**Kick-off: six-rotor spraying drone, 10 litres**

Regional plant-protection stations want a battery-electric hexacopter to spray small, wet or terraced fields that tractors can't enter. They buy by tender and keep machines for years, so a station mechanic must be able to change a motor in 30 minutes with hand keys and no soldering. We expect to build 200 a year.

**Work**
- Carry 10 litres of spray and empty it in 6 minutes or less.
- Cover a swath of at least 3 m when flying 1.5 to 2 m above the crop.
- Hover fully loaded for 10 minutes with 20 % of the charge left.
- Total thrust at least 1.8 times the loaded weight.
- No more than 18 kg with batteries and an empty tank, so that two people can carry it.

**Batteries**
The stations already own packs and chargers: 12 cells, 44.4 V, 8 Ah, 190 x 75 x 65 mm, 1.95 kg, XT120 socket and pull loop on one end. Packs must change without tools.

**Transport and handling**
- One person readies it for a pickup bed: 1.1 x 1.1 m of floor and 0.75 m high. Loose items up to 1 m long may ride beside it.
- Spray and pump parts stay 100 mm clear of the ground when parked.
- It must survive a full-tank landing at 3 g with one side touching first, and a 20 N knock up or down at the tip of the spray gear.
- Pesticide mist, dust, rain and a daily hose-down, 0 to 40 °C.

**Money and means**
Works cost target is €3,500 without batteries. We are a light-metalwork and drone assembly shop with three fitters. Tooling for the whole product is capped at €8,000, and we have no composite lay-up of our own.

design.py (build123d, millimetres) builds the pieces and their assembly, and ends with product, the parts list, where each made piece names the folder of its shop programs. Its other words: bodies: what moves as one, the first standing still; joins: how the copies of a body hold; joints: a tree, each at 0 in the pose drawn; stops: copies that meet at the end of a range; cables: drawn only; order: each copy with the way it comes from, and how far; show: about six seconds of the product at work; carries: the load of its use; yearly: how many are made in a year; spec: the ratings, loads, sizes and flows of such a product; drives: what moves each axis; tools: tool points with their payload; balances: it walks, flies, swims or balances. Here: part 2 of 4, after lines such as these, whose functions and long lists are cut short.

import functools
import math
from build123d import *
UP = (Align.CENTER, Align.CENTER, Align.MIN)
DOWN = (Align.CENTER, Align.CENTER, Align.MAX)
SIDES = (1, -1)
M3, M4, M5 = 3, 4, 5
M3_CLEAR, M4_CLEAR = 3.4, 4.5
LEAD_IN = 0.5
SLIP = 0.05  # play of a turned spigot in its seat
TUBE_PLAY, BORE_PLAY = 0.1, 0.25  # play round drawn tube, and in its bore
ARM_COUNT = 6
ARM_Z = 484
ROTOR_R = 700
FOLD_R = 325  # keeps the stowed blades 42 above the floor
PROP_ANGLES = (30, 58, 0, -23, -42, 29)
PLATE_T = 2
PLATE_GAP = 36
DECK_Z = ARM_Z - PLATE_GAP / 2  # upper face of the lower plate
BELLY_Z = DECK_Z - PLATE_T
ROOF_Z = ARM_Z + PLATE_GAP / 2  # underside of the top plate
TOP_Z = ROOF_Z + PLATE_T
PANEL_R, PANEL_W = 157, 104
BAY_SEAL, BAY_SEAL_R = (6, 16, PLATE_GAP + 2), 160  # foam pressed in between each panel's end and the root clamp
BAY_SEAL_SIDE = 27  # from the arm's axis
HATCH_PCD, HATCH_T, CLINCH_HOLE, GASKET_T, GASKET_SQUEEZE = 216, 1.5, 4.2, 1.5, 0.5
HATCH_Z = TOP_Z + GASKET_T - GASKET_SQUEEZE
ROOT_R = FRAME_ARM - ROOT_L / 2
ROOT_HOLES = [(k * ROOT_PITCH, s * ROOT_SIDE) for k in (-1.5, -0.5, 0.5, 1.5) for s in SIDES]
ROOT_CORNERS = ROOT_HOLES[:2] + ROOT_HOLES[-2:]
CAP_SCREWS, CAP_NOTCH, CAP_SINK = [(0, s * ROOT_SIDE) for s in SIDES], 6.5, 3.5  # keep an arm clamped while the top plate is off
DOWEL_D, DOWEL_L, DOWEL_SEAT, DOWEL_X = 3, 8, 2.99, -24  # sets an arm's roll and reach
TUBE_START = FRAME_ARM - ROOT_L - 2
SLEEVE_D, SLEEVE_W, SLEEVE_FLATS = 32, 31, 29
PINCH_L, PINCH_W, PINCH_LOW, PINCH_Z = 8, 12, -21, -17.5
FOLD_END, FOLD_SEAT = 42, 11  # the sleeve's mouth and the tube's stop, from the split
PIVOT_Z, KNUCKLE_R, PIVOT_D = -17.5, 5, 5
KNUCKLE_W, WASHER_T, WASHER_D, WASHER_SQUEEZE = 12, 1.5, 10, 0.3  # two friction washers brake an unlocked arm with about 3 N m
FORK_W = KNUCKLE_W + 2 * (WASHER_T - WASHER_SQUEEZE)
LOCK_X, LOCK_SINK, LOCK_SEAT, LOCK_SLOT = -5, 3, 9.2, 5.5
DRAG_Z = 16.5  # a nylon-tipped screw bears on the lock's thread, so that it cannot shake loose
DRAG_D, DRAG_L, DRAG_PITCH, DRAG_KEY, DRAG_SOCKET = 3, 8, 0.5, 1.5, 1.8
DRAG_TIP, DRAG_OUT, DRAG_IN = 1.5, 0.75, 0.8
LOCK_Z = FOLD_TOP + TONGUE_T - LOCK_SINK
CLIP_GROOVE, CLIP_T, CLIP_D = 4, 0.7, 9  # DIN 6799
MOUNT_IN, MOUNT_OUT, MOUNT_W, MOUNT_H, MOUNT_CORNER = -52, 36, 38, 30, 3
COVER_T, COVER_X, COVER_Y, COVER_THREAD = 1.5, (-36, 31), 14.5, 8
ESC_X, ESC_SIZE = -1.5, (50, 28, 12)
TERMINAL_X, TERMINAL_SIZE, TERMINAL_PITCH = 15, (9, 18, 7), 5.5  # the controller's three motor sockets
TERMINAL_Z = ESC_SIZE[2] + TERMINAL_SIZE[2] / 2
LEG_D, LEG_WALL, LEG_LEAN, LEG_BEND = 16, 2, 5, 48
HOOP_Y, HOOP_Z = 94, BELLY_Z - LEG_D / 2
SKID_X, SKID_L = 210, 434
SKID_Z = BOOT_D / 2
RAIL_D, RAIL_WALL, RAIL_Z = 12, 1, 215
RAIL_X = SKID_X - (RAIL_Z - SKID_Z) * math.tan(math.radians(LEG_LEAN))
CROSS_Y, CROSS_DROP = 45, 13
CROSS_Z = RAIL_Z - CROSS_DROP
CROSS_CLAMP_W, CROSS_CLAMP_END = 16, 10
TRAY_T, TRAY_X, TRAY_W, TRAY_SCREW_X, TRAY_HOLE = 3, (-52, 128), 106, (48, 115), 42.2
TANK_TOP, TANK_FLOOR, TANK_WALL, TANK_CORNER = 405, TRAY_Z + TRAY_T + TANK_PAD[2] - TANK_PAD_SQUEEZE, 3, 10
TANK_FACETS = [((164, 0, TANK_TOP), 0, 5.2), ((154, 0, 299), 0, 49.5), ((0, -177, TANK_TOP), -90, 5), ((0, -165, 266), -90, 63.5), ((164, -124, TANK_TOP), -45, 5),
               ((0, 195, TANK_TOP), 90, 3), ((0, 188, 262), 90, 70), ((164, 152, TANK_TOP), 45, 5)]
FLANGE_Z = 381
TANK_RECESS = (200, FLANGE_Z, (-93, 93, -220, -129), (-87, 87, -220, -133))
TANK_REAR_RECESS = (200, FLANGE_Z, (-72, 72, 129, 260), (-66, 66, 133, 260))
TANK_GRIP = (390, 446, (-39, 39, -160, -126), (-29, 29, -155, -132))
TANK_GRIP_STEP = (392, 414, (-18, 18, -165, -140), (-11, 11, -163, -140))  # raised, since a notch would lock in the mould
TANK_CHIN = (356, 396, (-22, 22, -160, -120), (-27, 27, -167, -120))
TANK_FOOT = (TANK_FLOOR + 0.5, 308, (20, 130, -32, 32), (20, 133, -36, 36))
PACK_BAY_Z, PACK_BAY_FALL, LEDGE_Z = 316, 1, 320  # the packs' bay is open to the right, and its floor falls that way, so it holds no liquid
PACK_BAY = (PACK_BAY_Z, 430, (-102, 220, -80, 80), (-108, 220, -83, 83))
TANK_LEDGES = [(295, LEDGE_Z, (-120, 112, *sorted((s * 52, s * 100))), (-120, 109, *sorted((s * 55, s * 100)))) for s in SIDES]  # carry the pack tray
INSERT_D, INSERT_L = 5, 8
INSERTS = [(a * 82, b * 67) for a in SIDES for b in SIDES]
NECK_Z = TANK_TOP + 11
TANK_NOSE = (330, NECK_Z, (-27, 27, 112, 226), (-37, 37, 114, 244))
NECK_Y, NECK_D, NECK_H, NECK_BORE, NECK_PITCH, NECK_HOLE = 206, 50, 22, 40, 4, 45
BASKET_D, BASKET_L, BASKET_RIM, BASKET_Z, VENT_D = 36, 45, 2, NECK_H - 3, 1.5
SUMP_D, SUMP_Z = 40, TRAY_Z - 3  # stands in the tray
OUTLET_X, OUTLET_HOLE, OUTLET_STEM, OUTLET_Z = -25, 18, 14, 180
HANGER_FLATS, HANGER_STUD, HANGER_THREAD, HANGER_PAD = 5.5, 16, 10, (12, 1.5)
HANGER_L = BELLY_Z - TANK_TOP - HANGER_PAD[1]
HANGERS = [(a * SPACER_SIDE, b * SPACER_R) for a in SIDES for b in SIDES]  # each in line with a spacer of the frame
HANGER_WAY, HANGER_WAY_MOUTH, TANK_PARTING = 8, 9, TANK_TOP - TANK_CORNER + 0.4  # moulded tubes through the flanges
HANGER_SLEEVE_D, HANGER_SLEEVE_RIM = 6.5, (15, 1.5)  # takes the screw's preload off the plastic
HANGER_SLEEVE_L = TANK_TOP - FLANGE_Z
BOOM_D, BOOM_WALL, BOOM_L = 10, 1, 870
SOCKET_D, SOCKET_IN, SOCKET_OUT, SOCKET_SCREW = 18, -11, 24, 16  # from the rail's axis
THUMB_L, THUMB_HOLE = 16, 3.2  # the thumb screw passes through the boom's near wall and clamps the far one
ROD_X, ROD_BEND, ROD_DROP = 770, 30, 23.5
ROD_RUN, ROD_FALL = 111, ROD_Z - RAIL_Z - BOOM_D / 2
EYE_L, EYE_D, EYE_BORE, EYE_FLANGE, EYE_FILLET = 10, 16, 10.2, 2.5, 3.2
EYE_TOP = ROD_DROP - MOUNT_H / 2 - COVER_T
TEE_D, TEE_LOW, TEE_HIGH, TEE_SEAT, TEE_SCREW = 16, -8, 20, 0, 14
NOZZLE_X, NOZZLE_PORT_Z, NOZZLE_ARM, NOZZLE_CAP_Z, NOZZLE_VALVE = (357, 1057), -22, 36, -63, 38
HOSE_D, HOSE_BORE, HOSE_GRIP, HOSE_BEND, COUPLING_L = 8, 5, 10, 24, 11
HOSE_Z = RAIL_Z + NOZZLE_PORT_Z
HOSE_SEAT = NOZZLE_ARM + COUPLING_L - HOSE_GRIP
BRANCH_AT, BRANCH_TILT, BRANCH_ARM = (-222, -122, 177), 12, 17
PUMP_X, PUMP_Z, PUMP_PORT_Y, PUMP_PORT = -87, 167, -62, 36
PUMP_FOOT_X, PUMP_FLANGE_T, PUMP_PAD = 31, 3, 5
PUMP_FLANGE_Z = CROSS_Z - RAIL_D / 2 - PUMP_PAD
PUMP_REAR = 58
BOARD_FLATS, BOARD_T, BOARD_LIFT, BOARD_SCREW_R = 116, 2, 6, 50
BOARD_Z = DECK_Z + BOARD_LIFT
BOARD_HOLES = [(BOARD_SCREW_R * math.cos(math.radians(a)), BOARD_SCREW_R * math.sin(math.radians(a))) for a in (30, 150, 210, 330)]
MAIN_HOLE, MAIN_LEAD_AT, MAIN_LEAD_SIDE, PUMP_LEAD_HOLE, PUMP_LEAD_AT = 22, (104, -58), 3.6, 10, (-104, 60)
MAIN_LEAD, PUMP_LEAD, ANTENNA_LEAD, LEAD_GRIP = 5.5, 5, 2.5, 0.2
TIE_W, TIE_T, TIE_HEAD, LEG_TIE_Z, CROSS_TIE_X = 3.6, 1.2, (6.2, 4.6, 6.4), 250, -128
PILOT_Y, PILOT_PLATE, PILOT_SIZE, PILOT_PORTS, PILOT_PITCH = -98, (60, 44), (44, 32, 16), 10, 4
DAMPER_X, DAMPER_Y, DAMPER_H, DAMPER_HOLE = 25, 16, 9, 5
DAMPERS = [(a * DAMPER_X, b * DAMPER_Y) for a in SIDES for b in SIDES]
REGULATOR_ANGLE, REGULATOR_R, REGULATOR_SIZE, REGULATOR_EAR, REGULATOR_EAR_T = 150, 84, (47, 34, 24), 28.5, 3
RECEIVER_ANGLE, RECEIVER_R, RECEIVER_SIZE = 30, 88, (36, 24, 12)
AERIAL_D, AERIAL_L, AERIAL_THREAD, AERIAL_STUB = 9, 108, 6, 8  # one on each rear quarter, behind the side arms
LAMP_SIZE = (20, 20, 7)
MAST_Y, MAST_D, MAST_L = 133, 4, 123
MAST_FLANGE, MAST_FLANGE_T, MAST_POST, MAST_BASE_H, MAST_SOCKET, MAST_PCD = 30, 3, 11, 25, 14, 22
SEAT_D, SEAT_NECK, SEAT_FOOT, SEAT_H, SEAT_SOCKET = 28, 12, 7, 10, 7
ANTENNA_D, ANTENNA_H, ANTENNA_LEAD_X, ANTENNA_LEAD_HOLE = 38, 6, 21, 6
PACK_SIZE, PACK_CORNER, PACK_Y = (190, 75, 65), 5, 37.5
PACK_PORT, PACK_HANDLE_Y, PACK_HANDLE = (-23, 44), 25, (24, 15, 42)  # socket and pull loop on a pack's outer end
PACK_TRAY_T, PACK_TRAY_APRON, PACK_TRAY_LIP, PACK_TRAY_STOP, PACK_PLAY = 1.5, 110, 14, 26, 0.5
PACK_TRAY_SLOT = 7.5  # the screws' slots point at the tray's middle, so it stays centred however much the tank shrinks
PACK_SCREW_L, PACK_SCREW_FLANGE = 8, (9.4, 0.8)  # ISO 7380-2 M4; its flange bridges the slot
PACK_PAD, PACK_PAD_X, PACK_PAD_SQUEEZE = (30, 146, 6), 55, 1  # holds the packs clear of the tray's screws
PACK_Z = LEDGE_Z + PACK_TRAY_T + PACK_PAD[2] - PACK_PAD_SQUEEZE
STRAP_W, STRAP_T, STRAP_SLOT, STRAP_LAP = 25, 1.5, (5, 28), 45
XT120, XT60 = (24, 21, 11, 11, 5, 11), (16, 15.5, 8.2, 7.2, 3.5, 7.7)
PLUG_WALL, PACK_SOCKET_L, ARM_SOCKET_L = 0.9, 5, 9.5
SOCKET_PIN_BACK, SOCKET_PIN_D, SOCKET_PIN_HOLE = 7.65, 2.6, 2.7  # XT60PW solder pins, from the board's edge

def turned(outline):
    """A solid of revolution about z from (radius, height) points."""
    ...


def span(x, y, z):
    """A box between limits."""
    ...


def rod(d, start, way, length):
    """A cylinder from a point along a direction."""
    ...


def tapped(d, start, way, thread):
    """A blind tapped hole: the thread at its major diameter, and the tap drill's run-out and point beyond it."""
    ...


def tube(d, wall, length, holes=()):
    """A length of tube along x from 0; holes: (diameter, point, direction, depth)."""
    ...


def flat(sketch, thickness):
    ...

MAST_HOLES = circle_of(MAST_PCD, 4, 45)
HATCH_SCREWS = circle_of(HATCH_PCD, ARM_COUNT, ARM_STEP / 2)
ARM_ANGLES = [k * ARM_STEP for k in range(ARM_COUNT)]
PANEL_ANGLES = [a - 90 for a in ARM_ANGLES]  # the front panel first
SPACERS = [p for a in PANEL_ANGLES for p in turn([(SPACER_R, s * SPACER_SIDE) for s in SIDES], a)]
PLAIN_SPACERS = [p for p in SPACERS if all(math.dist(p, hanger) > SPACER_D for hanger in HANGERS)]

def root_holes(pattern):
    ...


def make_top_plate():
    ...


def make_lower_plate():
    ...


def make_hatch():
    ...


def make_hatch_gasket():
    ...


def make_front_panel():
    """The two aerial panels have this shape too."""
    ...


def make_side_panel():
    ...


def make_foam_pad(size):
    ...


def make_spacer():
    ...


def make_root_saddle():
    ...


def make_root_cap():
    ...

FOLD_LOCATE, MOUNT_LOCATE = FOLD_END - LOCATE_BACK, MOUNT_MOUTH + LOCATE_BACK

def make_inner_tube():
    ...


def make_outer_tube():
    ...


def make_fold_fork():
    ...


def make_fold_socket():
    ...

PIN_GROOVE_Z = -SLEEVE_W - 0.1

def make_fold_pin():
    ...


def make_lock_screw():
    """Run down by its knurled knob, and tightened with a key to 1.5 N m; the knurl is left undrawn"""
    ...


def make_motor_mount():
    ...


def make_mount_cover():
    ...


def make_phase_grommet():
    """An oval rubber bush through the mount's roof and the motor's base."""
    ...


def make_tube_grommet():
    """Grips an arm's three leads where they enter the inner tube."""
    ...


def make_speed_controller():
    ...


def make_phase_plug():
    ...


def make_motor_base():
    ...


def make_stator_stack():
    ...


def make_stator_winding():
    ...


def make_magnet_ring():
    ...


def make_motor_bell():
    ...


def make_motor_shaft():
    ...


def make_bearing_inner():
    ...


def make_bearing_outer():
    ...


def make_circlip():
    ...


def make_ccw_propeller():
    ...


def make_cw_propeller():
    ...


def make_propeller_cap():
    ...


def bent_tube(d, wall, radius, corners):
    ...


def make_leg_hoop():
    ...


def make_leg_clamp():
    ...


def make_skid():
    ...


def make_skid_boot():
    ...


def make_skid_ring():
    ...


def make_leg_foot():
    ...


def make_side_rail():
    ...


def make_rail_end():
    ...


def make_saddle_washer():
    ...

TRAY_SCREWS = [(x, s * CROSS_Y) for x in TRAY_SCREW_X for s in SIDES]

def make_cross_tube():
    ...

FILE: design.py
def make_cross_clamp():
    half = CROSS_CLAMP_W / 2
    with BuildPart() as clamp:
        add(span((-half, half), (-half, half), (-CROSS_DROP - CROSS_CLAMP_END, CROSS_CLAMP_END)))
        add([rod(RAIL_D + TUBE_PLAY, (0, -half, 0), (0, 1, 0), CROSS_CLAMP_W), rod(RAIL_D + TUBE_PLAY, (-half, 0, -CROSS_DROP), (1, 0, 0), CROSS_CLAMP_W)], mode=Mode.SUBTRACT)
        add([rod(M4, (0, 0, 0), (0, 0, 1), CROSS_CLAMP_END), rod(M4, (0, 0, -CROSS_DROP), (0, 0, -1), CROSS_CLAMP_END)], mode=Mode.SUBTRACT)
    return clamp.part


def tray_sketch():
    with BuildSketch() as tray:
        with Locations((sum(TRAY_X) / 2, 0)):
            RectangleRounded(TRAY_X[1] - TRAY_X[0], TRAY_W, 5)
        with Locations((OUTLET_X, 0)):
            Circle(TRAY_HOLE / 2, mode=Mode.SUBTRACT)
        with Locations((TRAY_SCREW_X[1] - 55, 0)), GridLocations(0, 44, 1, 2):
            RectangleRounded(108, 30, 6, mode=Mode.SUBTRACT)
    return tray.sketch


def make_tank_tray():
    with BuildPart() as tray:
        extrude(tray_sketch(), amount=TRAY_T, dir=(0, 0, 1))
        with Locations(*TRAY_SCREWS):
            Hole(M3 / 2)
    return tray.part


# ---------------------------------------------------------------- tank

def drafted(block, inset, radius):
    """A tapering block with rounded edges, drawn in by inset all round."""
    z0, z1, low, high = block
    with BuildPart() as body:
        for z, (x0, x1, y0, y1) in ((z0 + inset, low), (z1 - inset, high)):
            with BuildSketch(Plane.XY.offset(z)), Locations(((x0 + x1) / 2, (y0 + y1) / 2)):
                Rectangle(x1 - x0 - 2 * inset, y1 - y0 - 2 * inset)
        loft(ruled=True)
        fillet(body.edges(), radius - inset)
    return body.part


@functools.cache
def tank_form(inset):
    """The tank's outside (inset 0), or its inside (inset by the wall)."""
    mouth, waist = HANGER_WAY_MOUTH / 2 + inset, HANGER_WAY / 2 + inset
    hanger_way = turned([(0, FLANGE_Z - 1), (mouth, FLANGE_Z - 1), (waist, TANK_PARTING), (mouth, TANK_TOP + 1), (0, TANK_TOP + 1)])
    with BuildPart() as insert_seat:
        Cylinder(INSERT_D / 2 + inset, INSERT_L + 2 + inset, align=DOWN)
        fillet(insert_seat.edges().sort_by(Axis.Z)[0], 1 + inset)
    pack_bay = drafted(PACK_BAY, -inset, 6).rotate(Axis((PACK_BAY[2][0], 0, PACK_BAY_Z), (0, 1, 0)), PACK_BAY_FALL)
    with BuildPart() as form:
        add(span((-250, 250), (-250, 250), (TANK_FLOOR + inset, TANK_TOP - inset)))
        for (x, y, z), heading, lean in TANK_FACETS:
            for s in SIDES if x else (1,):
                h, tilt = math.radians(heading), math.radians(lean)
                normal = Vector(s * math.cos(h) * math.cos(tilt), math.sin(h) * math.cos(tilt), -math.sin(tilt))
                split(bisect_by=Plane(Vector(s * x, y, z) - normal * inset, z_dir=normal), keep=Keep.BOTTOM)
        fillet(form.edges(), TANK_CORNER - inset)
        for hollow in (pack_bay, drafted(TANK_RECESS, -inset, 7), drafted(TANK_REAR_RECESS, -inset, 7)):
            add(hollow, mode=Mode.SUBTRACT)
            fillet(form.edges(Select.NEW), 6 - inset)
        for boss in (TANK_GRIP, TANK_CHIN, TANK_NOSE):
            add(drafted(boss, inset, 7))
            fillet(form.edges(Select.NEW), 2 + inset)
        for boss, corner in [(TANK_GRIP_STEP, 6), (TANK_FOOT, TANK_CORNER)] + [(ledge, 6) for ledge in TANK_LEDGES]:
            add(drafted(boss, inset, corner))
            fillet(form.edges(Select.NEW), 1 + inset)
        with Locations((OUTLET_X, 0, SUMP_Z + inset)):
            Cylinder(SUMP_D / 2 - inset, 2 * TANK_CORNER, align=UP)
        fillet(form.edges(Select.NEW), 1 + inset)
        fillet(form.edges().group_by(Axis.Z)[0], 4 - inset)
        with Locations(*HANGERS):
            add(hanger_way, mode=Mode.SUBTRACT)
        with Locations(*[(x, y, LEDGE_Z) for x, y in INSERTS]):
            add(insert_seat.part, mode=Mode.SUBTRACT)
    return form.part


TANK_HOLES = [(NECK_HOLE, (0, NECK_Y, NECK_Z), (0, 0, -1), 20), (OUTLET_HOLE, (OUTLET_X, 0, SUMP_Z), (0, 0, 1), 10)]


def make_tank():
    with BuildPart() as tank:
        add(tank_form(0))
        add(tank_form(TANK_WALL), mode=Mode.SUBTRACT)
        add([rod(*hole) for hole in TANK_HOLES], mode=Mode.SUBTRACT)
    return tank.part


CAP_SKIRT, CAP_GASKET = 16, 1.5


def make_filler_neck():
    spigot, flange, ledge = NECK_HOLE / 2 - 0.25, NECK_D / 2 + 5, BASKET_D / 2 + 0.25
    return turned([(ledge, -TANK_WALL), (spigot - LEAD_IN, -TANK_WALL), (spigot, LEAD_IN - TANK_WALL), (spigot, 0), (flange, 0), (flange, 3), (NECK_D / 2, 3), (NECK_D / 2, NECK_H), (NECK_BORE / 2, NECK_H),
                   (NECK_BORE / 2, BASKET_Z), (ledge, BASKET_Z)])


def make_filler_strainer():
    r, rim, foot = BASKET_D / 2, NECK_BORE / 2 - 0.25, BASKET_D / 2 - 2
    with BuildPart() as basket:
        add(turned([(0, -BASKET_L), (foot, -BASKET_L), (r, 0), (rim, 0), (rim, BASKET_RIM), (r - 1, BASKET_RIM), (foot - 1, 1 - BASKET_L), (0, 1 - BASKET_L)]))
        with Locations((0, 0, 3 - BASKET_L)), PolarLocations(foot, 12):
            Box(8, 1.5, BASKET_L / 2, align=UP, mode=Mode.SUBTRACT)
    return basket.part


def make_filler_cap():
    with BuildPart() as cap:
        add(turned([(VENT_D / 2, CAP_GASKET), (NECK_D / 2, CAP_GASKET), (NECK_D / 2, -CAP_SKIRT), (NECK_D / 2 + 4.5, -CAP_SKIRT), (NECK_D / 2 + 4.5, 2.5), (NECK_D / 2 + 3, 4), (VENT_D / 2, 4)]))
        with PolarLocations(NECK_D / 2 + 6.5, 16):
            Cylinder(3, 2 * CAP_SKIRT, mode=Mode.SUBTRACT)
    return cap.part


def make_vent_valve():
    """A duckbill under the cap's vent lets air in and no liquid out."""
    return turned([(VENT_D / 2, CAP_GASKET), (4, CAP_GASKET), (4, 0), (2.5, 0), (2.5, -3), (0.8, -8), (0.1, -8), (VENT_D / 2, -3)])


def make_cap_gasket():
    return turned([(NECK_BORE / 2, -0.3), (NECK_D / 2, -0.3), (NECK_D / 2, CAP_GASKET), (NECK_BORE / 2, CAP_GASKET)])


def make_tank_hanger():
    """A hexagon pillar, tapped at both ends; a steel stud joins it to the spacer above."""
    with BuildPart() as hanger:
        with BuildSketch():
            RegularPolygon(HANGER_FLATS / 2, 6, major_radius=False)
        extrude(amount=HANGER_L)
        add([tapped(M3, (0, 0, 0), (0, 0, 1), HANGER_THREAD), tapped(M3, (0, 0, HANGER_L), (0, 0, -1), HANGER_THREAD)], mode=Mode.SUBTRACT)
    return hanger.part


def make_hanger_sleeve():
    r, (rim, thick) = HANGER_SLEEVE_D / 2, HANGER_SLEEVE_RIM
    return turned([(M3_CLEAR / 2, -thick), (rim / 2, -thick), (rim / 2, 0), (r, 0), (r, HANGER_SLEEVE_L - 0.3), (r - 0.3, HANGER_SLEEVE_L), (M3_CLEAR / 2, HANGER_SLEEVE_L)])


def grommet(hole, bore, panel, lip=2):
    """A rubber grommet that is pushed in from below; its panel lies from z = 0 to its thickness."""
    r, flange, barb = hole / 2, hole / 2 + 2, hole / 2 + 0.7
    return turned([(bore / 2, -lip), (flange - 0.6, -lip), (flange, 0.6 - lip), (flange, 0), (r, 0), (r, panel), (barb, panel), (r - 0.4, panel + lip), (bore / 2, panel + lip)])


def make_main_grommet():
    """Grips each of the four battery leads in a hole of its own."""
    with BuildPart() as bush:
        add(grommet(MAIN_HOLE, 0, PLATE_T))
        with GridLocations(2 * MAIN_LEAD_SIDE, 2 * MAIN_LEAD_SIDE, 2, 2):
            Hole((MAIN_LEAD - LEAD_GRIP) / 2)
    return bush.part


def make_antenna_grommet():
    return grommet(ANTENNA_LEAD_HOLE, ANTENNA_LEAD - LEAD_GRIP, PLATE_T, 1.2)


def make_pump_lead_grommet():
    return grommet(PUMP_LEAD_HOLE, PUMP_LEAD - LEAD_GRIP, PLATE_T)


def make_outlet_seal():
    return grommet(OUTLET_HOLE, OUTLET_STEM - 0.6, TANK_WALL)


OUTLET_PORT = 22


def make_tank_outlet():
    drop = OUTLET_Z - SUMP_Z
    with BuildPart() as outlet:
        add(turned([(0, drop - 7), (7, drop - 7), (10, drop - 4), (10, -2), (OUTLET_STEM / 2, -2), (OUTLET_STEM / 2, 28), (OUTLET_STEM / 2 - 2, 30), (0, 30)]))
        add(rod(13, (0, 0, drop), (1, 0, 0), OUTLET_PORT))
        add([rod(9, (0, 0, drop - 3), (0, 0, 1), 30 - drop), rod(HOSE_BORE, (0, 0, drop), (1, 0, 0), OUTLET_PORT), rod(HOSE_D, (OUTLET_PORT, 0, drop), (-1, 0, 0), HOSE_GRIP)], mode=Mode.SUBTRACT)
        with Locations((0, 0, 16)), PolarLocations(0, 4, 0, 180):
            Box(2 * OUTLET_STEM, 1.5, 20, mode=Mode.SUBTRACT)  # slots behind the strainer's gauze
    return outlet.part


# ---------------------------------------------------------------- boom, nozzles, pump and hoses

def make_boom_socket():
    r, bore = SOCKET_D / 2, (BOOM_D + TUBE_PLAY) / 2
    with BuildPart() as socket:
        add(turned([(M4 / 2, SOCKET_IN), (r - 1, SOCKET_IN), (r, SOCKET_IN + 1), (r, SOCKET_OUT - 1), (r - 1, SOCKET_OUT), (bore + LEAD_IN, SOCKET_OUT), (bore, SOCKET_OUT - LEAD_IN), (bore, 0), (M4 / 2, 0)]))
        add([rod(RAIL_D + TUBE_PLAY, (0, -r, 0), (0, 1, 0), SOCKET_D), rod(M3, (0, 0, SOCKET_SCREW), (0, 1, 0), r)], mode=Mode.SUBTRACT)
    return socket.part


BOOM_HOLES = [(THUMB_HOLE, (SOCKET_SCREW - RAIL_D / 2, BOOM_D / 2, 0), (0, -1, 0), 4)]


def make_boom_tube():
    return tube(BOOM_D, BOOM_WALL, BOOM_L, BOOM_HOLES)


def make_drop_rod():
    return bent_tube(BOOM_D, BOOM_WALL, ROD_BEND, [(-ROD_RUN, 0, 0), (0, 0, 0), (0, 0, -ROD_FALL)])


def make_rod_tee():
    r, bore = TEE_D / 2, (BOOM_D + TUBE_PLAY) / 2
    with BuildPart() as tee:
        add(turned([(M3 / 2, TEE_LOW), (r - LEAD_IN, TEE_LOW), (r, TEE_LOW + LEAD_IN), (r, TEE_HIGH - LEAD_IN), (r - LEAD_IN, TEE_HIGH), (bore + LEAD_IN, TEE_HIGH), (bore, TEE_HIGH - LEAD_IN), (bore, TEE_SEAT), (M3 / 2, TEE_SEAT)]))
        add([rod(2 * bore, (-r, 0, 0), (1, 0, 0), TEE_D), rod(M3, (0, 0, TEE_SCREW), (0, -1, 0), r)], mode=Mode.SUBTRACT)
    return tee.part


def eye_sketch():
    with BuildSketch() as eye:
        Circle(EYE_D / 2)
        Rectangle(EYE_D, EYE_D, align=(Align.CENTER, Align.MIN))
        with Locations((0, EYE_TOP - EYE_FLANGE)):
            Rectangle(MOUNT_W, EYE_D, align=(Align.CENTER, Align.MIN))
        split(bisect_by=Plane.XZ.offset(-EYE_TOP), keep=Keep.TOP)
        fillet([v for v in eye.vertices() if abs(v.Y - EYE_TOP + EYE_FLANGE) < 0.01 and abs(v.X) < EYE_D], EYE_FILLET)
        Circle(EYE_BORE / 2, mode=Mode.SUBTRACT)
    return eye.sketch


def make_rod_eye():
    with BuildPart() as eye:
        extrude(eye_sketch(), amount=EYE_L, dir=(0, 0, 1))
        chamfer(eye.edges().filter_by(GeomType.CIRCLE).filter_by(lambda e: abs(e.radius - EYE_BORE / 2) < 0.01), LEAD_IN)
        add([rod(M3_CLEAR, (s * COVER_Y, 0, EYE_L / 2), (0, 1, 0), EYE_D) for s in SIDES], mode=Mode.SUBTRACT)
    return eye.part


NOZZLE_EAR_Z, NOZZLE_EAR_W = 11, 10


def nozzle_body(through):
    """Boom clamp, hose arms, stem and slanting anti-drip valve; the valve lies toward +x."""
    port, valve = (0, 0, NOZZLE_PORT_Z), Plane((0, 0, -29), z_dir=(math.cos(math.radians(NOZZLE_VALVE)), 0, -math.sin(math.radians(NOZZLE_VALVE))))
    with BuildPart() as body:
        add(Plane.YZ * turned([(0, -11), (8, -11), (10.5, -8), (10.5, 8), (8, 11), (0, 11)]))
        with BuildSketch(Plane.XY.offset(8)):
            RectangleRounded(16, NOZZLE_EAR_W, 1.5)
        extrude(amount=7.5)
        add(turned([(0, -8), (7, -8), (7, -14), (8, -16), (8, NOZZLE_CAP_Z - 8), (0, NOZZLE_CAP_Z - 8)]))
        add([rod(11, port, (1, 0, 0), NOZZLE_ARM), rod(11, port, (-1, 0, 0), NOZZLE_ARM if through else 15)])
        add(valve * turned([(0, 0), (7.5, 0), (7.5, 23), (11.5, 23), (13, 24.5), (13, 35), (9, 41), (0, 41)]))
        add([rod(BOOM_D + TUBE_PLAY, (-12, 0, 0), (1, 0, 0), 24), span((-12, 12), (-0.75, 0.75), (0, 20))], mode=Mode.SUBTRACT)
        add([rod(M3_CLEAR, (0, 0, NOZZLE_EAR_Z + 1), (0, -1, 0), 12), rod(M3, (0, 0, NOZZLE_EAR_Z + 1), (0, 1, 0), 12)], mode=Mode.SUBTRACT)
        add([rod(HOSE_BORE, port, (s, 0, 0), NOZZLE_ARM) for s in (SIDES if through else (1,))], mode=Mode.SUBTRACT)
        add([rod(6, (0, 0, NOZZLE_PORT_Z + 3), (0, 0, -1), 60), valve * turned([(0, 0), (2, 0), (2, 26), (9, 26), (9, 30), (0, 30)])], mode=Mode.SUBTRACT)
    return body.part


def make_through_nozzle():
    return nozzle_body(True)


def make_end_nozzle():
    return nozzle_body(False)


def make_nozzle_cap():
    with BuildPart() as cap:
        add(turned([(8, 0), (11, 0), (11, -9), (10, -11), (9, -16), (5, -21), (1, -21), (1, -18), (3, -16), (3, -8), (8, -8)]))
        with Locations((0, 0, -4.5)), PolarLocations(11, 6):
            Cylinder(1.5, 9)  # grip ribs
        with Locations((0, 0, -21)):
            Box(12, 1.4, 2, mode=Mode.SUBTRACT)  # the flat fan spreads along the boom
    return cap.part


def make_hose_coupling():
    seat = COUPLING_L - HOSE_GRIP
    return turned([(HOSE_BORE / 2, 0), (5.5, 0), (6, 0.5), (6, 8), (5, 8), (5, 9), (6.2, 9), (6.2, COUPLING_L), (HOSE_D / 2, COUPLING_L), (HOSE_D / 2, seat), (HOSE_BORE / 2, seat)])


BRANCH_WAYS = [(1, 0, 0), (-1, 0, 0), (0, 1, 0)]


def make_hose_tee():
    with BuildPart() as tee:
        for way in BRANCH_WAYS:
            add(Plane((0, 0, 0), z_dir=way) * turned([(0, 0), (5, 0), (5, 5.5), (6.5, 7), (6.5, BRANCH_ARM - 3), (5, BRANCH_ARM - 3), (5, BRANCH_ARM - 2), (6.5, BRANCH_ARM - 2), (6.5, BRANCH_ARM), (0, BRANCH_ARM)]))
        for way in BRANCH_WAYS:
            add([rod(HOSE_BORE, (0, 0, 0), way, BRANCH_ARM), rod(HOSE_D, Vector(way) * (BRANCH_ARM - HOSE_GRIP), way, HOSE_GRIP)], mode=Mode.SUBTRACT)
    return tee.part


def hose(start, run, via, run_in, end, radius=HOSE_BEND):
    """A hose between two sockets, each a seat and the way out of it; it runs straight for a length out of each."""
    (a, out_a), (b, out_b) = [(Vector(p), Vector(w)) for p, w in (start, end)]
    return bent_tube(HOSE_D, (HOSE_D - HOSE_BORE) / 2, radius, [a, a + out_a * run, *via, b + out_b * run_in, b])


BRANCH_PLACE = Pos(*BRANCH_AT) * Rot(0, BRANCH_TILT, 0)
BRANCH_PORTS = [((BRANCH_PLACE * Pos(Vector(w) * (BRANCH_ARM - HOSE_GRIP))).position, Vector(w).rotate(Axis.Y, BRANCH_TILT)) for w in BRANCH_WAYS]
PUMP_PORTS = [((PUMP_X + s * (PUMP_PORT - HOSE_GRIP), PUMP_PORT_Y, PUMP_Z), (s, 0, 0)) for s in SIDES]
FEED_PORTS = [((s * (NOZZLE_X[0] - HOSE_SEAT), 0, HOSE_Z), (-s, 0, 0)) for s in SIDES]


def make_suction_hose():
    return hose(((OUTLET_X + OUTLET_PORT - HOSE_GRIP, 0, OUTLET_Z), (1, 0, 0)), 32, [(89, 0, 136), (87, PUMP_PORT_Y, 132)], 60, PUMP_PORTS[0])


def make_pressure_hose():
    return hose(PUMP_PORTS[1], 40, [], 53, BRANCH_PORTS[2])


def make_right_feed_hose():
    return hose(BRANCH_PORTS[0], 115, [(90, -108, 177), (195, -62, 185)], 45, FEED_PORTS[0], 90)


def make_left_feed_hose():
    return hose(BRANCH_PORTS[1], 42, [], 40, FEED_PORTS[1])


def make_boom_hose():
    return tube(HOSE_D, (HOSE_D - HOSE_BORE) / 2, NOZZLE_X[1] - NOZZLE_X[0] - 2 * HOSE_SEAT)


ALONG_Y = Plane((0, 0, 0), x_dir=(1, 0, 0), z_dir=(0, 1, 0))
PUMP_FACE, PUMP_HEAD_L = -52, 24
SWITCH_EAR_X, SWITCH_EAR_T, SWITCH_THREAD = 16.5, 4, 7
SWITCH_SCREWS = [(s * SWITCH_EAR_X, PUMP_FACE - PUMP_HEAD_L, 0) for s in SIDES]


def make_pump_motor():
    top = PUMP_FLANGE_Z - PUMP_Z
    with BuildPart() as motor:
        add(ALONG_Y * turned([(0, PUMP_FACE), (19, PUMP_FACE), (19, -24), (20.5, -22), (20.5, PUMP_REAR - 3), (18, PUMP_REAR), (0, PUMP_REAR)]))
        with BuildSketch(Plane.XY.offset(top - PUMP_FLANGE_T)):
            RectangleRounded(2 * PUMP_FOOT_X + 16, 2 * CROSS_Y + 14, 6)
            with GridLocations(2 * PUMP_FOOT_X, 2 * CROSS_Y, 2, 2):
                Circle(M3_CLEAR / 2, mode=Mode.SUBTRACT)
        extrude(amount=PUMP_FLANGE_T)
        add(span((-10, 10), (-40, 40), (15, top - 1)))
        add(ALONG_Y * turned([(0, PUMP_FACE), (14, PUMP_FACE), (14, -30), (3.02, -30), (3.02, -20), (14.5, -20), (14.5, 42), (3.02, 42), (3.02, PUMP_REAR), (0, PUMP_REAR)]), mode=Mode.SUBTRACT)
    return motor.part


def make_pump_shaft():
    with BuildPart() as shaft:
        add(ALONG_Y * turned([(0, -36), (3, -36), (3, -19.9), (8, -19.9), (14, -14), (14, 30), (6, 32), (6, 41.9), (3, 41.9), (3, PUMP_REAR - 1), (0, PUMP_REAR - 1)]))
        add(rod(16, (1.5, -44, 0), (0, 1, 0), 9))  # eccentric that works the diaphragm
    return shaft.part


def make_pump_head():
    with BuildPart() as head:
        with BuildSketch(ALONG_Y.offset(PUMP_FACE - PUMP_HEAD_L)), Locations((0, -3)):
            RectangleRounded(40, 46, 8)
        extrude(amount=PUMP_HEAD_L)
        for s in SIDES:
            add(Plane((0, PUMP_PORT_Y, 0), z_dir=(s, 0, 0)) * turned([(0, 0), (9.5, 0), (9.5, 25), (7.5, 26), (7.5, PUMP_PORT), (0, PUMP_PORT)]))
        add([rod(HOSE_BORE, (-PUMP_PORT, PUMP_PORT_Y, 0), (1, 0, 0), 2 * PUMP_PORT), rod(26, (0, PUMP_PORT_Y - 4, 0), (0, 1, 0), 9)], mode=Mode.SUBTRACT)  # valve chamber
        add([rod(HOSE_D, (s * PUMP_PORT, PUMP_PORT_Y, 0), (-s, 0, 0), HOSE_GRIP) for s in SIDES], mode=Mode.SUBTRACT)
        add([rod(M3, at, (0, 1, 0), SWITCH_THREAD) for at in SWITCH_SCREWS], mode=Mode.SUBTRACT)
    return head.part

def make_pump_switch():
    face = PUMP_FACE - PUMP_HEAD_L
    with BuildPart() as switch:
        with BuildSketch(ALONG_Y.offset(face)):
            RectangleRounded(27, 28, 3)
        extrude(amount=-20)
        with BuildSketch(ALONG_Y.offset(face)):
            SlotCenterToCenter(2 * SWITCH_EAR_X, 7)
        extrude(amount=-SWITCH_EAR_T)
        add([rod(M3_CLEAR, at, (0, -1, 0), SWITCH_EAR_T) for at in SWITCH_SCREWS], mode=Mode.SUBTRACT)
        add(rod(5, (0, face - 20, 0), (0, -1, 0), 2))  # setting screw
    return switch.part


# ---------------------------------------------------------------- electrics

def board_sketch():
    with BuildSketch() as board:
        RegularPolygon(BOARD_FLATS / 2, 6, major_radius=False, rotation=30)
        fillet(board.vertices(), 12)
        with Locations(*BOARD_HOLES):
            Circle(3.2 / 2, mode=Mode.SUBTRACT)
    return board.sketch


def make_power_board():
    with BuildPart() as board:
        extrude(board_sketch(), amount=BOARD_T, dir=(0, 0, 1))
        with PolarLocations(BOARD_FLATS / 2 - SOCKET_PIN_BACK, ARM_COUNT), GridLocations(0, XT60[3], 1, 2):
            Hole(SOCKET_PIN_HOLE / 2)
    return board.part


def pilot_plate_sketch():
    with BuildSketch() as plate:
        RectangleRounded(*PILOT_PLATE, 5)
        with Locations(*DAMPERS):
            Circle(DAMPER_HOLE / 2, mode=Mode.SUBTRACT)
    return plate.sketch


def make_pilot_plate():
    return flat(pilot_plate_sketch(), PLATE_T)


def make_damper():
    neck, top = DAMPER_HOLE / 2, DAMPER_H + PLATE_T
    return turned([(1, -PLATE_T - 1.2), (3, -PLATE_T - 1.2), (3.5, -PLATE_T), (neck, -PLATE_T), (neck, 0), (3.5, 0), (5, 3), (5, DAMPER_H - 3), (3.5, DAMPER_H), (neck, DAMPER_H), (neck, top), (3.5, top), (3, top + 1.2), (1, top + 1.2)])


def module(size, corner):
    with BuildPart() as case:
        with BuildSketch():
            RectangleRounded(size[0], size[1], corner)
        extrude(amount=size[2])
        chamfer(case.edges().group_by(Axis.Z)[-1], corner / 3)
    return case.part


def make_flight_controller():
    with BuildPart() as pilot:
        add(module(PILOT_SIZE, 3))
        with Locations((0, 0, PILOT_SIZE[2] / 2)), GridLocations(PILOT_PITCH, PILOT_SIZE[1], PILOT_PORTS, 2):
            Box(3, 1, 8, mode=Mode.SUBTRACT)  # keyed sockets
    return pilot.part


def make_receiver():
    return module(RECEIVER_SIZE, 2)


def make_aerial():
    r, stub = AERIAL_D / 2, AERIAL_THREAD / 2
    return turned([(0, -AERIAL_STUB), (stub - 0.4, -AERIAL_STUB), (stub, 0.4 - AERIAL_STUB), (stub, 0), (r + 1, 0), (r + 1, 3), (r, 4), (r, 28), (r - 1, AERIAL_L - 2), (r - 2.5, AERIAL_L), (0, AERIAL_L)])


def make_pump_regulator():
    with BuildPart() as regulator:
        add(module(REGULATOR_SIZE, 2))
        with BuildSketch():
            SlotCenterToCenter(2 * REGULATOR_EAR, 10)
            with GridLocations(2 * REGULATOR_EAR, 0, 2, 1):
                Circle(M3_CLEAR / 2, mode=Mode.SUBTRACT)
        extrude(amount=REGULATOR_EAR_T)
    return regulator.part


def make_status_lamp():
    return module(LAMP_SIZE, 1.5)


def make_lamp_lens():
    return turned([(0, 0), (2.5, 0), (2.2, 0.8), (1.2, 1.4), (0, 1.5)])


def make_mast_base():
    r, bore = MAST_POST / 2, (MAST_D + TUBE_PLAY) / 2
    with BuildPart() as base:
        add(turned([(0, 0), (MAST_FLANGE / 2, 0), (MAST_FLANGE / 2, MAST_FLANGE_T), (r, MAST_FLANGE_T), (r, MAST_BASE_H - 6), (3.5, MAST_BASE_H), (bore, MAST_BASE_H),
                    (bore, MAST_BASE_H - MAST_SOCKET), (0, MAST_BASE_H - MAST_SOCKET)]))
        add([rod(M3, (x, y, 0), (0, 0, 1), MAST_FLANGE_T) for x, y in MAST_HOLES], mode=Mode.SUBTRACT)
    return base.part


def make_mast():
    with BuildPart() as mast:
        Cylinder(MAST_D / 2, MAST_L, align=UP)
    return mast.part


def make_antenna_seat():
    bore = (MAST_D + TUBE_PLAY) / 2
    return turned([(bore, 0), (SEAT_FOOT / 2, 0), (SEAT_NECK / 2, SEAT_H - 4), (SEAT_D / 2, SEAT_H - 1), (SEAT_D / 2, SEAT_H), (0, SEAT_H), (0, SEAT_SOCKET), (bore, SEAT_SOCKET)])


def make_antenna():
    r = ANTENNA_D / 2
    with BuildPart() as antenna:
        with BuildSketch(Plane.XZ):
            with BuildLine():
                Polyline((0, ANTENNA_H), (0, 0), (r - 1, 0), (r, 1), (r, 2.5))
                Spline((r, 2.5), (0.7 * r, ANTENNA_H - 1), (0, ANTENNA_H), tangents=((-1, 1), (-1, 0)))
            make_face()
        revolve(axis=Axis.Z)
    return antenna.part


def make_battery_pack():
    with BuildPart() as pack:
        Box(*PACK_SIZE, align=UP)
        fillet(pack.edges(), PACK_CORNER)
    return pack.part


def make_pack_handle():
    """A loop of webbing that takes two fingers, standing out from the pack's end."""
    reach, width, height = PACK_HANDLE
    with BuildPart() as loop:
        with BuildSketch(Plane.XZ):
            SlotOverall(2 * reach, height)
            SlotOverall(2 * (reach - STRAP_T), height - 2 * STRAP_T, mode=Mode.SUBTRACT)
        extrude(amount=width / 2, both=True)
        split(bisect_by=Plane.YZ)
    return loop.part


# The pack tray's floor ends where its bends begin; each bend has an inside radius of one thickness
PACK_TRAY_END, PACK_TRAY_SIDE = PACK_TRAY_T - PACK_SIZE[0] / 2, PACK_SIZE[1] + PACK_PLAY - PACK_TRAY_T
PACK_TRAY_RELIEF, PACK_TRAY_WINDOW = 4, (72, 50, 8)


def pack_tray_floor():
    with BuildSketch() as floor:
        with Locations((PACK_TRAY_END, 0)):
            Rectangle(PACK_TRAY_APRON - PACK_TRAY_END, 2 * PACK_TRAY_SIDE, align=(Align.MIN, Align.CENTER))
        with GridLocations(0, 2 * PACK_Y, 1, 2):
            RectangleRounded(*PACK_TRAY_WINDOW, mode=Mode.SUBTRACT)
        with Locations(*[(PACK_SIZE[0] / 2 + STRAP_T / 2, s * PACK_Y) for s in SIDES]):
            RectangleRounded(*STRAP_SLOT, 1, mode=Mode.SUBTRACT)
        for x, y in INSERTS:
            with Locations((x, y)):
                SlotOverall(PACK_TRAY_SLOT, M4_CLEAR, rotation=math.degrees(math.atan2(y, x)), mode=Mode.SUBTRACT)
    return floor.sketch


def upstand(start, end, height):
    """A flange folded up from the tray's edge between two points, on their right."""
    along, t = Vector(end) - Vector(start), PACK_TRAY_T
    with BuildPart() as flange:
        with BuildSketch(Plane(start, x_dir=along.cross(Vector(0, 0, 1)), z_dir=-along)):
            with Locations((0, 2 * t)):
                Circle(2 * t)
                Circle(t, mode=Mode.SUBTRACT)
                Rectangle(2 * t, 2 * t, align=(Align.MIN, Align.MAX), mode=Mode.INTERSECT)
            with Locations((t, 2 * t)):
                Rectangle(t, height - 2 * t, align=(Align.MIN, Align.MIN))
        extrude(amount=-along.length)
    return flange.part


PACK_TRAY_FLANGES = [((PACK_TRAY_END + PACK_TRAY_RELIEF, -PACK_TRAY_SIDE), (PACK_TRAY_APRON, -PACK_TRAY_SIDE), PACK_TRAY_LIP),
                     ((PACK_TRAY_APRON, PACK_TRAY_SIDE), (PACK_TRAY_END + PACK_TRAY_RELIEF, PACK_TRAY_SIDE), PACK_TRAY_LIP),
                     ((PACK_TRAY_END, PACK_TRAY_SIDE - PACK_TRAY_RELIEF), (PACK_TRAY_END, PACK_TRAY_RELIEF - PACK_TRAY_SIDE), PACK_TRAY_STOP)]


def make_pack_tray():
    with BuildPart() as tray:
        extrude(pack_tray_floor(), amount=PACK_TRAY_T, dir=(0, 0, 1))
        add([upstand(*flange) for flange in PACK_TRAY_FLANGES])
    return tray.part


def make_pack_strap():
    """Round a pack's length and the tray, from the tray's underside; its end laps over the pack's outer face."""
    left, right, top = -PACK_SIZE[0] / 2 - PACK_TRAY_T, PACK_SIZE[0] / 2, PACK_Z + PACK_SIZE[2] - LEDGE_Z
    with BuildPart() as strap:
        with BuildSketch(Plane.XZ):
            for more, mode in ((STRAP_T, Mode.ADD), (0, Mode.SUBTRACT)):
                with BuildSketch(mode=mode) as outline, Locations((left - more, -more)):
                    Rectangle(right - left + 2 * more, top + 2 * more, align=(Align.MIN, Align.MIN))
                    fillet(outline.vertices().group_by(Axis.Y)[-1], PACK_CORNER + more)
                    fillet(outline.vertices().group_by(Axis.Y)[0], 1 + more)
            with Locations((right + STRAP_T, top - PACK_CORNER)):
                Rectangle(STRAP_T, STRAP_LAP, align=(Align.MIN, Align.MAX))
        extrude(amount=STRAP_W / 2, both=True)
    return strap.part


def keyed_bar(size, inset, start, end):
    """A plug's section along x, drawn in by inset; two bevelled edges key it on the minus pole's side, -y, as on every XT plug."""
    width, height = size[1] - 2 * inset, size[2] - 2 * inset
    with BuildPart() as bar:
        with BuildSketch(Plane.YZ.offset(start)) as section:
            Rectangle(width, height)
            chamfer(section.vertices().group_by(Axis.X)[0], height / 4)
        extrude(amount=end - start)
    return bar.part


def keyed_plug(size):
    """From its wire end along x: a shroud round two pins."""
    length, _, _, pitch, pin, deep = size
    with BuildPart() as plug:
        add(keyed_bar(size, 0, 0, length))
        add(keyed_bar(size, PLUG_WALL, length - deep, length), mode=Mode.SUBTRACT)
        add([rod(pin, (length - deep, s * pitch / 2, 0), (1, 0, 0), deep - 1) for s in SIDES])
    return plug.part


def keyed_socket(size, body):
    """Its body lies behind x = 0, and its nose enters the plug's shroud."""
    _, _, _, pitch, pin, deep = size
    with BuildPart() as socket:
        add([keyed_bar(size, 0, -body, 0), keyed_bar(size, PLUG_WALL + SLIP, 0, deep)])
        add([rod(pin, (0, s * pitch / 2, 0), (1, 0, 0), deep) for s in SIDES], mode=Mode.SUBTRACT)
    return socket.part


def make_battery_plug():
    return keyed_plug(XT120)


def make_pack_socket():
    return keyed_socket(XT120, PACK_SOCKET_L)


def make_arm_plug():
    return keyed_plug(XT60)


def make_arm_socket():
    with BuildPart() as socket:
        add(keyed_socket(XT60, ARM_SOCKET_L))
        add([rod(SOCKET_PIN_D, (-SOCKET_PIN_BACK, s * XT60[3] / 2, 0), (0, 0, -1), XT60[2] / 2 + BOARD_T + 1) for s in SIDES])
    return socket.part


def make_cable_tie(tube_d):
    """Drawn tight round a tube along z and the pump's lead, which lies toward +x."""
    apart = (tube_d + PUMP_LEAD) / 2
    touch = math.acos((tube_d - PUMP_LEAD) / 2 / apart)
    with BuildPart() as tie:
        for more, mode in ((TIE_T, Mode.ADD), (0, Mode.SUBTRACT)):
            (x0, y0), (x1, y1) = [(x + r * math.cos(touch), r * math.sin(touch)) for x, r in ((0, tube_d / 2 + more), (apart, PUMP_LEAD / 2 + more))]
            with BuildSketch():
                with BuildLine():
                    ThreePointArc((x0, y0), (-tube_d / 2 - more, 0), (x0, -y0))
                    Line((x0, -y0), (x1, -y1))
                    ThreePointArc((x1, -y1), (apart + PUMP_LEAD / 2 + more, 0), (x1, y1))
                    Line((x1, y1), (x0, y0))
                make_face()
            extrude(amount=TIE_W / 2, both=True, mode=mode)
        with Locations((0, tube_d / 2 + TIE_T / 2)):
            Box(*TIE_HEAD, align=(Align.CENTER, Align.MIN, Align.CENTER))
    return tie.part


# ---------------------------------------------------------------- standard parts

def make_button_screw(d, length):
    head, high, key = 1.9 * d, 0.55 * d, {M3: 2, M4: 2.5}[d]
    with BuildPart() as screw:
        with BuildSketch(Plane.XZ):
            with BuildLine():
                Polyline((0.2 * head, high), (0, high), (0, -length), (0.38 * d, -length), (d / 2, 0.12 * d - length), (d / 2, 0), (head / 2, 0), (head / 2, 0.15 * high))
                RadiusArc((head / 2, 0.15 * high), (0.2 * head, high), -0.6 * head)
            make_face()
        revolve(axis=Axis.Z)
        with BuildSketch(Plane.XY.offset(high)):
            RegularPolygon(key / 2, 6, major_radius=False)
        extrude(amount=-0.6 * high, mode=Mode.SUBTRACT)
    return screw.part


def make_pack_tray_screw():
    flange, thick = PACK_SCREW_FLANGE
    with BuildPart() as screw:
        add(make_button_screw(M4, PACK_SCREW_L))
        Cylinder(flange / 2, thick, align=UP)
    return screw.part


def make_cap_screw(d, length):
    with BuildPart() as screw:
        add(turned([(0, -length), (0.38 * d, -length), (d / 2, 0.12 * d - length), (d / 2, 0), (2.75, 0), (2.75, d - 0.3), (2.5, d), (0, d)]))
        with BuildSketch(Plane.XY.offset(d)):
            RegularPolygon(1.25, 6, major_radius=False)
        extrude(amount=-0.55 * d, mode=Mode.SUBTRACT)
    return screw.part


def make_set_screw(d, length):
    with BuildPart() as screw:
        add(turned([(0, -length), (0.38 * d, -length), (d / 2, 0.12 * d - length), (d / 2, 0), (0, 0)]))
        with BuildSketch():
            RegularPolygon(d / 4, 6, major_radius=False)
        extrude(amount=-1.5, mode=Mode.SUBTRACT)
    return screw.part


def make_drag_screw():
    with BuildPart() as screw:
        with Locations((0, 0, DRAG_OUT)):
            Cylinder(DRAG_D / 2, DRAG_L - DRAG_OUT, align=UP)
        chamfer(screw.edges().filter_by(GeomType.CIRCLE), 0.6 * DRAG_PITCH)
        with Locations((0, 0, DRAG_OUT)):
            Cylinder(DRAG_TIP / 2, DRAG_IN, align=UP, mode=Mode.SUBTRACT)
        with BuildSketch(Plane.XY.offset(DRAG_L)):
            RegularPolygon(DRAG_KEY / 2, 6, major_radius=False)
        extrude(amount=-DRAG_SOCKET, mode=Mode.SUBTRACT)
    return screw.part


def make_drag_tip():
    with BuildPart() as tip:
        Cylinder(DRAG_TIP / 2, DRAG_OUT + DRAG_IN, align=UP)
        chamfer(tip.edges().sort_by(Axis.Z)[0], 0.08 * DRAG_TIP)
    return tip.part


def make_insert():
    return turned([(M4 / 2, 0), (INSERT_D / 2, 0), (INSERT_D / 2, -INSERT_L), (M4 / 2, -INSERT_L)])


def make_thumb_screw():
    with BuildPart() as screw:
        add(turned([(0, -THUMB_L), (1.1, -THUMB_L), (M3 / 2, 0.4 - THUMB_L), (M3 / 2, 0), (3, 0), (3, 5), (5.7, 5), (6, 5.3), (6, 7.2), (5.7, 7.5), (0, 7.5)]))
        with Locations((0, 0, 6.25)), PolarLocations(6, 34):
            Box(0.6, 0.6, 2.5, rotation=(0, 0, 45), mode=Mode.SUBTRACT)  # straight knurl
    return screw.part


def make_lock_nut():
    with BuildPart() as nut:
        with BuildSketch():
            RegularPolygon(2.75, 6, major_radius=False)
        extrude(amount=2.4)
        with Locations((0, 0, 2.4)):
            Cone(2.6, 2.2, 1.6, align=UP)
        Hole(M3 / 2)
    return nut.part


def make_thin_nut():
    with BuildPart() as nut:
        with BuildSketch():
            RegularPolygon(5, 6, major_radius=False)
            Circle(AERIAL_THREAD / 2, mode=Mode.SUBTRACT)
        extrude(amount=3)
    return nut.part


def make_dowel():
    with BuildPart() as dowel:
        Cylinder(DOWEL_D / 2, DOWEL_L, align=UP)
        chamfer(dowel.edges().filter_by(GeomType.CIRCLE), 0.3)
    return dowel.part


def make_clinch_nut():
    return turned([(M3 / 2, -0.9), (CLINCH_HOLE / 2, -0.9), (CLINCH_HOLE / 2, 0), (3.15, 0), (3.15, 1.5), (M3 / 2, 1.5)])


def make_washer(bore, outside, thickness):
    return turned([(bore / 2, 0), (outside / 2, 0), (outside / 2, thickness), (bore / 2, thickness)])


def make_e_clip():
    with BuildPart() as clip:
        with BuildSketch():
            Circle(CLIP_D / 2)
            Circle(CLIP_GROOVE / 2, mode=Mode.SUBTRACT)
            Rectangle(CLIP_D, 3.3, align=(Align.MIN, Align.CENTER), mode=Mode.SUBTRACT)
        extrude(amount=CLIP_T)
    return clip.part


# ---------------------------------------------------------------- places

def facing(point, way):
    """The place of a screw whose head, or a part whose z, points that way."""
    return Plane(point, z_dir=way).location


FLIP = Rot(180, 0, 0)
ARMS = [Pos(0, 0, ARM_Z) * Rot(0, 0, a) for a in ARM_ANGLES]
FOLDS = [arm * Pos(FOLD_R, 0, 0) for arm in ARMS]
DRAGS = [fold * facing((LOCK_X, M5 / 2, DRAG_Z), (0, 1, 0)) for fold in FOLDS]
MOUNTS = [arm * Pos(ROTOR_R, 0, 0) for arm in ARMS]
MOTORS = [mount * Pos(0, 0, MOUNT_H / 2) for mount in MOUNTS]
ROTORS = [Pos(motor.position) * Rot(0, 0, a) for motor, a in zip(MOTORS, PROP_ANGLES)]
BOOM_ARMS, FREE_ARMS = (0, 3), (1, 2, 4, 5)
PANELS = [Rot(0, 0, a + 90) * Pos(0, PLATE_T / 2 - PANEL_R, ARM_Z) * Rot(90, 0, 0) for a in PANEL_ANGLES]
HALVES = [Rot(0, 0, 0), Rot(0, 0, 180)]  # right, left
LEGS = [(a, b) for a in SIDES for b in SIDES]  # right rear, right front, left rear, left front
SKID_ENDS = [Pos(a * SKID_X, b * HOOP_Y, SKID_Z) * Rot(0, -a * LEG_LEAN, 0) for a, b in LEGS]
RAIL_ENDS = [Pos(a * RAIL_X, b * HOOP_Y, RAIL_Z) * Rot(0, -a * LEG_LEAN, 0) for a, b in LEGS]
CROSSINGS = [Pos(a * RAIL_X, b * CROSS_Y, RAIL_Z) for a, b in LEGS]
NOZZLES = [half * Pos(x, 0, RAIL_Z) * Rot(0, 0, spin) for half in HALVES for x, spin in zip(NOZZLE_X, (0, 180))]
PUMP = Pos(PUMP_X, 0, PUMP_Z)
LAMP = PANELS[0] * Pos(0, 0, PLATE_T)
AERIAL_PANELS = PANELS[2::2]
RECEIVER = Rot(0, 0, RECEIVER_ANGLE) * Pos(RECEIVER_R, 0, DECK_Z) * Rot(0, 0, -90)
REGULATOR = Rot(0, 0, REGULATOR_ANGLE) * Pos(REGULATOR_R, 0, DECK_Z) * Rot(0, 0, -90)
ARM_SOCKETS = [Rot(0, 0, a) * Pos(BOARD_FLATS / 2, 0, BOARD_Z + BOARD_T + XT60[2] / 2) for a in ARM_ANGLES]
ARM_PLUGS = [socket * Pos(XT60[0], 0, 0) * Rot(0, 180, 0) for socket in ARM_SOCKETS]
TERMINALS = [[mount * Pos(ESC_X + TERMINAL_X, i * TERMINAL_PITCH, TERMINAL_Z - MOUNT_H / 2) for i in (-1, 0, 1)] for mount in MOUNTS]
PACKS = [Pos(0, s * PACK_Y, PACK_Z) for s in SIDES]
LEG_TIE = Pos((LEG_TIE_Z - SKID_Z) * math.tan(math.radians(LEG_LEAN)) - SKID_X, HOOP_Y, LEG_TIE_Z) * Rot(0, LEG_LEAN, 0)
CROSS_TIE = Plane((CROSS_TIE_X, CROSS_Y, CROSS_Z), x_dir=(0, 1, 1), z_dir=(1, 0, 0)).location
COVER_Z = -MOUNT_H / 2 - COVER_T

if __name__ == "__main__":
    button = functools.cache(make_button_screw)
    side_panel, spacer, saddle, root_cap, nut = make_side_panel(), make_spacer(), make_root_saddle(), make_root_cap(), make_lock_nut()
    inner_tube, outer_tube, fork, socket = make_inner_tube(), make_outer_tube(), make_fold_fork(), make_fold_socket()
    pin, clip, fold_washer, lock, pinch = make_fold_pin(), make_e_clip(), make_washer(5.1, WASHER_D, WASHER_T), make_lock_screw(), make_cap_screw(M3, 12)
    mount, cover, esc, eye, motor_screw = make_motor_mount(), make_mount_cover(), make_speed_controller(), make_rod_eye(), make_cap_screw(M3, 8)
    base, stack, winding, magnets, bell, shaft = make_motor_base(), make_stator_stack(), make_stator_winding(), make_magnet_ring(), make_motor_bell(), make_motor_shaft()
    inner_ring, outer_ring, circlip, cw, ccw, prop_cap = make_bearing_inner(), make_bearing_outer(), make_circlip(), make_cw_propeller(), make_ccw_propeller(), make_propeller_cap()
    hoop, leg_clamp, skid, boot, skid_ring, foot = make_leg_hoop(), make_leg_clamp(), make_skid(), make_skid_boot(), make_skid_ring(), make_leg_foot()
    rail, rail_end, saddle_washer, cross_tube, cross_clamp, grub = make_side_rail(), make_rail_end(), make_saddle_washer(), make_cross_tube(), make_cross_clamp(), make_set_screw(M4, 4)
    hanger, hanger_pad, hanger_sleeve, stud, insert = make_tank_hanger(), make_washer(3.2, *HANGER_PAD), make_hanger_sleeve(), make_set_screw(M3, HANGER_STUD), make_insert()
    boom_socket, thumb, boom, drop_rod, rod_tee, tee_grub = make_boom_socket(), make_thumb_screw(), make_boom_tube(), make_drop_rod(), make_rod_tee(), make_set_screw(M3, 3)
    through_nozzle, end_nozzle, nozzle_cap, coupling, boom_hose = make_through_nozzle(), make_end_nozzle(), make_nozzle_cap(), make_hose_coupling(), make_boom_hose()
    pump_pad, sleeve_spacer, damper = make_washer(3.2, 12, PUMP_PAD), make_washer(3.2, 6, BOARD_LIFT), make_damper()
    tube_grommet, phase_grommet, clinch_nut = make_tube_grommet(), make_phase_grommet(), make_clinch_nut()
    front_panel, bay_seal, aerial, thin_nut = make_front_panel(), make_foam_pad(BAY_SEAL), make_aerial(), make_thin_nut()
    dowel, cap_screw, drag_screw, drag_tip = make_dowel(), make_cap_screw(M3, 25), make_drag_screw(), make_drag_tip()
    phase_plug, arm_socket, arm_plug = make_phase_plug(), make_arm_socket(), make_arm_plug()
    pack, pack_handle, pack_pad, strap, plug, pack_socket = make_battery_pack(), make_pack_handle(), make_foam_pad(PACK_PAD), make_pack_strap(), make_battery_plug(), make_pack_socket()

    assembly = Compound(children=[
        Pos(0, 0, BELLY_Z) * make_lower_plate(),  # Lower plate-1
        Pos(0, 0, ROOF_Z) * make_top_plate(),  # Top plate-1
        *[Pos(x, y, ROOF_Z) * FLIP * clinch_nut for x, y in HATCH_SCREWS],  # Clinch nut
        Pos(0, 0, HATCH_Z) * make_hatch(),  # Hatch-1
        Pos(0, 0, HATCH_Z - GASKET_T) * make_hatch_gasket(),  # Hatch gasket-1
        *[Pos(x, y, HATCH_Z + HATCH_T) * button(M3, 8) for x, y in HATCH_SCREWS],  # Hatch screw
        Pos(ANTENNA_LEAD_X, MAST_Y, ROOF_Z) * make_antenna_grommet(),  # Antenna grommet-1
        PANELS[0] * front_panel,  # Front panel-1
        *[place * side_panel for place in PANELS[1::2]],  # Side panel
        *[place * front_panel for place in AERIAL_PANELS],  # Aerial panel
        *[place * Pos(0, 0, PLATE_T) * aerial for place in AERIAL_PANELS],  # Aerial
        *[place * FLIP * thin_nut for place in AERIAL_PANELS],  # Aerial nut
        *[arm * Pos(BAY_SEAL_R, s * BAY_SEAL_SIDE, -BAY_SEAL[2] / 2) * bay_seal for arm in ARMS for s in SIDES],  # Bay seal
        *[Pos(x, y, DECK_Z) * spacer for x, y in SPACERS],  # Spacer
        *[Pos(x, y, BELLY_Z) * FLIP * button(M3, 8) for x, y in PLAIN_SPACERS],  # Lower spacer screw
        *[Pos(x, y, TOP_Z) * button(M3, 8) for x, y in SPACERS],  # Upper spacer screw
        *[arm * Pos(ROOT_R, 0, -PLATE_GAP / 2) * saddle for arm in ARMS],  # Root saddle
        *[arm * Pos(ROOT_R, 0, PLATE_GAP / 2) * FLIP * root_cap for arm in ARMS],  # Root cap
        *[arm * Pos(ROOT_R + x, y, PLATE_GAP / 2 - CAP_SINK) * cap_screw for arm in ARMS for x, y in CAP_SCREWS],  # Cap screw
        *[arm * Pos(ROOT_R + DOWEL_X, 0, -PLATE_GAP / 2) * dowel for arm in ARMS],  # Root dowel
        *[Pos(x, y, BELLY_Z) * FLIP * button(M3, 8) for x, y in root_holes(ROOT_CORNERS)],  # Saddle screw
        *[Pos(x, y, TOP_Z) * button(M3, 30) for x, y in root_holes(ROOT_HOLES)],  # Root screw
        *[arm * Pos(TUBE_START, 0, 0) * inner_tube for arm in ARMS],  # Inner tube
        *[arm * facing((TUBE_START, 0, 0), (1, 0, 0)) * tube_grommet for arm in ARMS],  # Tube grommet
        *[fold * fork for fold in FOLDS],  # Fold fork
        *[fold * facing((PINCH_L / 2 - FOLD_END, PINCH_W / 2, PINCH_Z), (0, 1, 0)) * pinch for fold in FOLDS],  # Fork pinch screw
        *[fold * facing((-FOLD_LOCATE, SLEEVE_W / 2, 0), (0, 1, 0)) * button(M3, 4) for fold in FOLDS],  # Fork locating screw
        *[fold * facing((0, -SLEEVE_W / 2, PIVOT_Z), (0, -1, 0)) * pin for fold in FOLDS],  # Fold pin
        *[fold * Plane((0, -SLEEVE_W / 2 - PIN_GROOVE_Z, PIVOT_Z), x_dir=(0, 0, 1), z_dir=(0, 1, 0)).location * clip for fold in FOLDS],  # Fold clip
        *[fold * facing((0, s * FORK_W / 2, PIVOT_Z), (0, -s, 0)) * fold_washer for fold in FOLDS for s in SIDES],  # Fold washer
        *[fold * Pos(LOCK_X, 0, LOCK_Z) * lock for fold in FOLDS],  # Lock screw
        *[place * drag_screw for place in DRAGS],  # Drag screw
        *[place * drag_tip for place in DRAGS],  # Drag tip
        *[fold * socket for fold in FOLDS],  # Fold socket
        *[fold * facing((FOLD_END - PINCH_L / 2, -PINCH_W / 2, PINCH_Z), (0, -1, 0)) * pinch for fold in FOLDS],  # Socket pinch screw
        *[fold * facing((FOLD_LOCATE, -SLEEVE_W / 2, 0), (0, -1, 0)) * button(M3, 4) for fold in FOLDS],  # Socket locating screw
        *[fold * Pos(FOLD_SEAT, 0, 0) * outer_tube for fold in FOLDS],  # Outer tube
        *[place * mount for place in MOUNTS],  # Motor mount
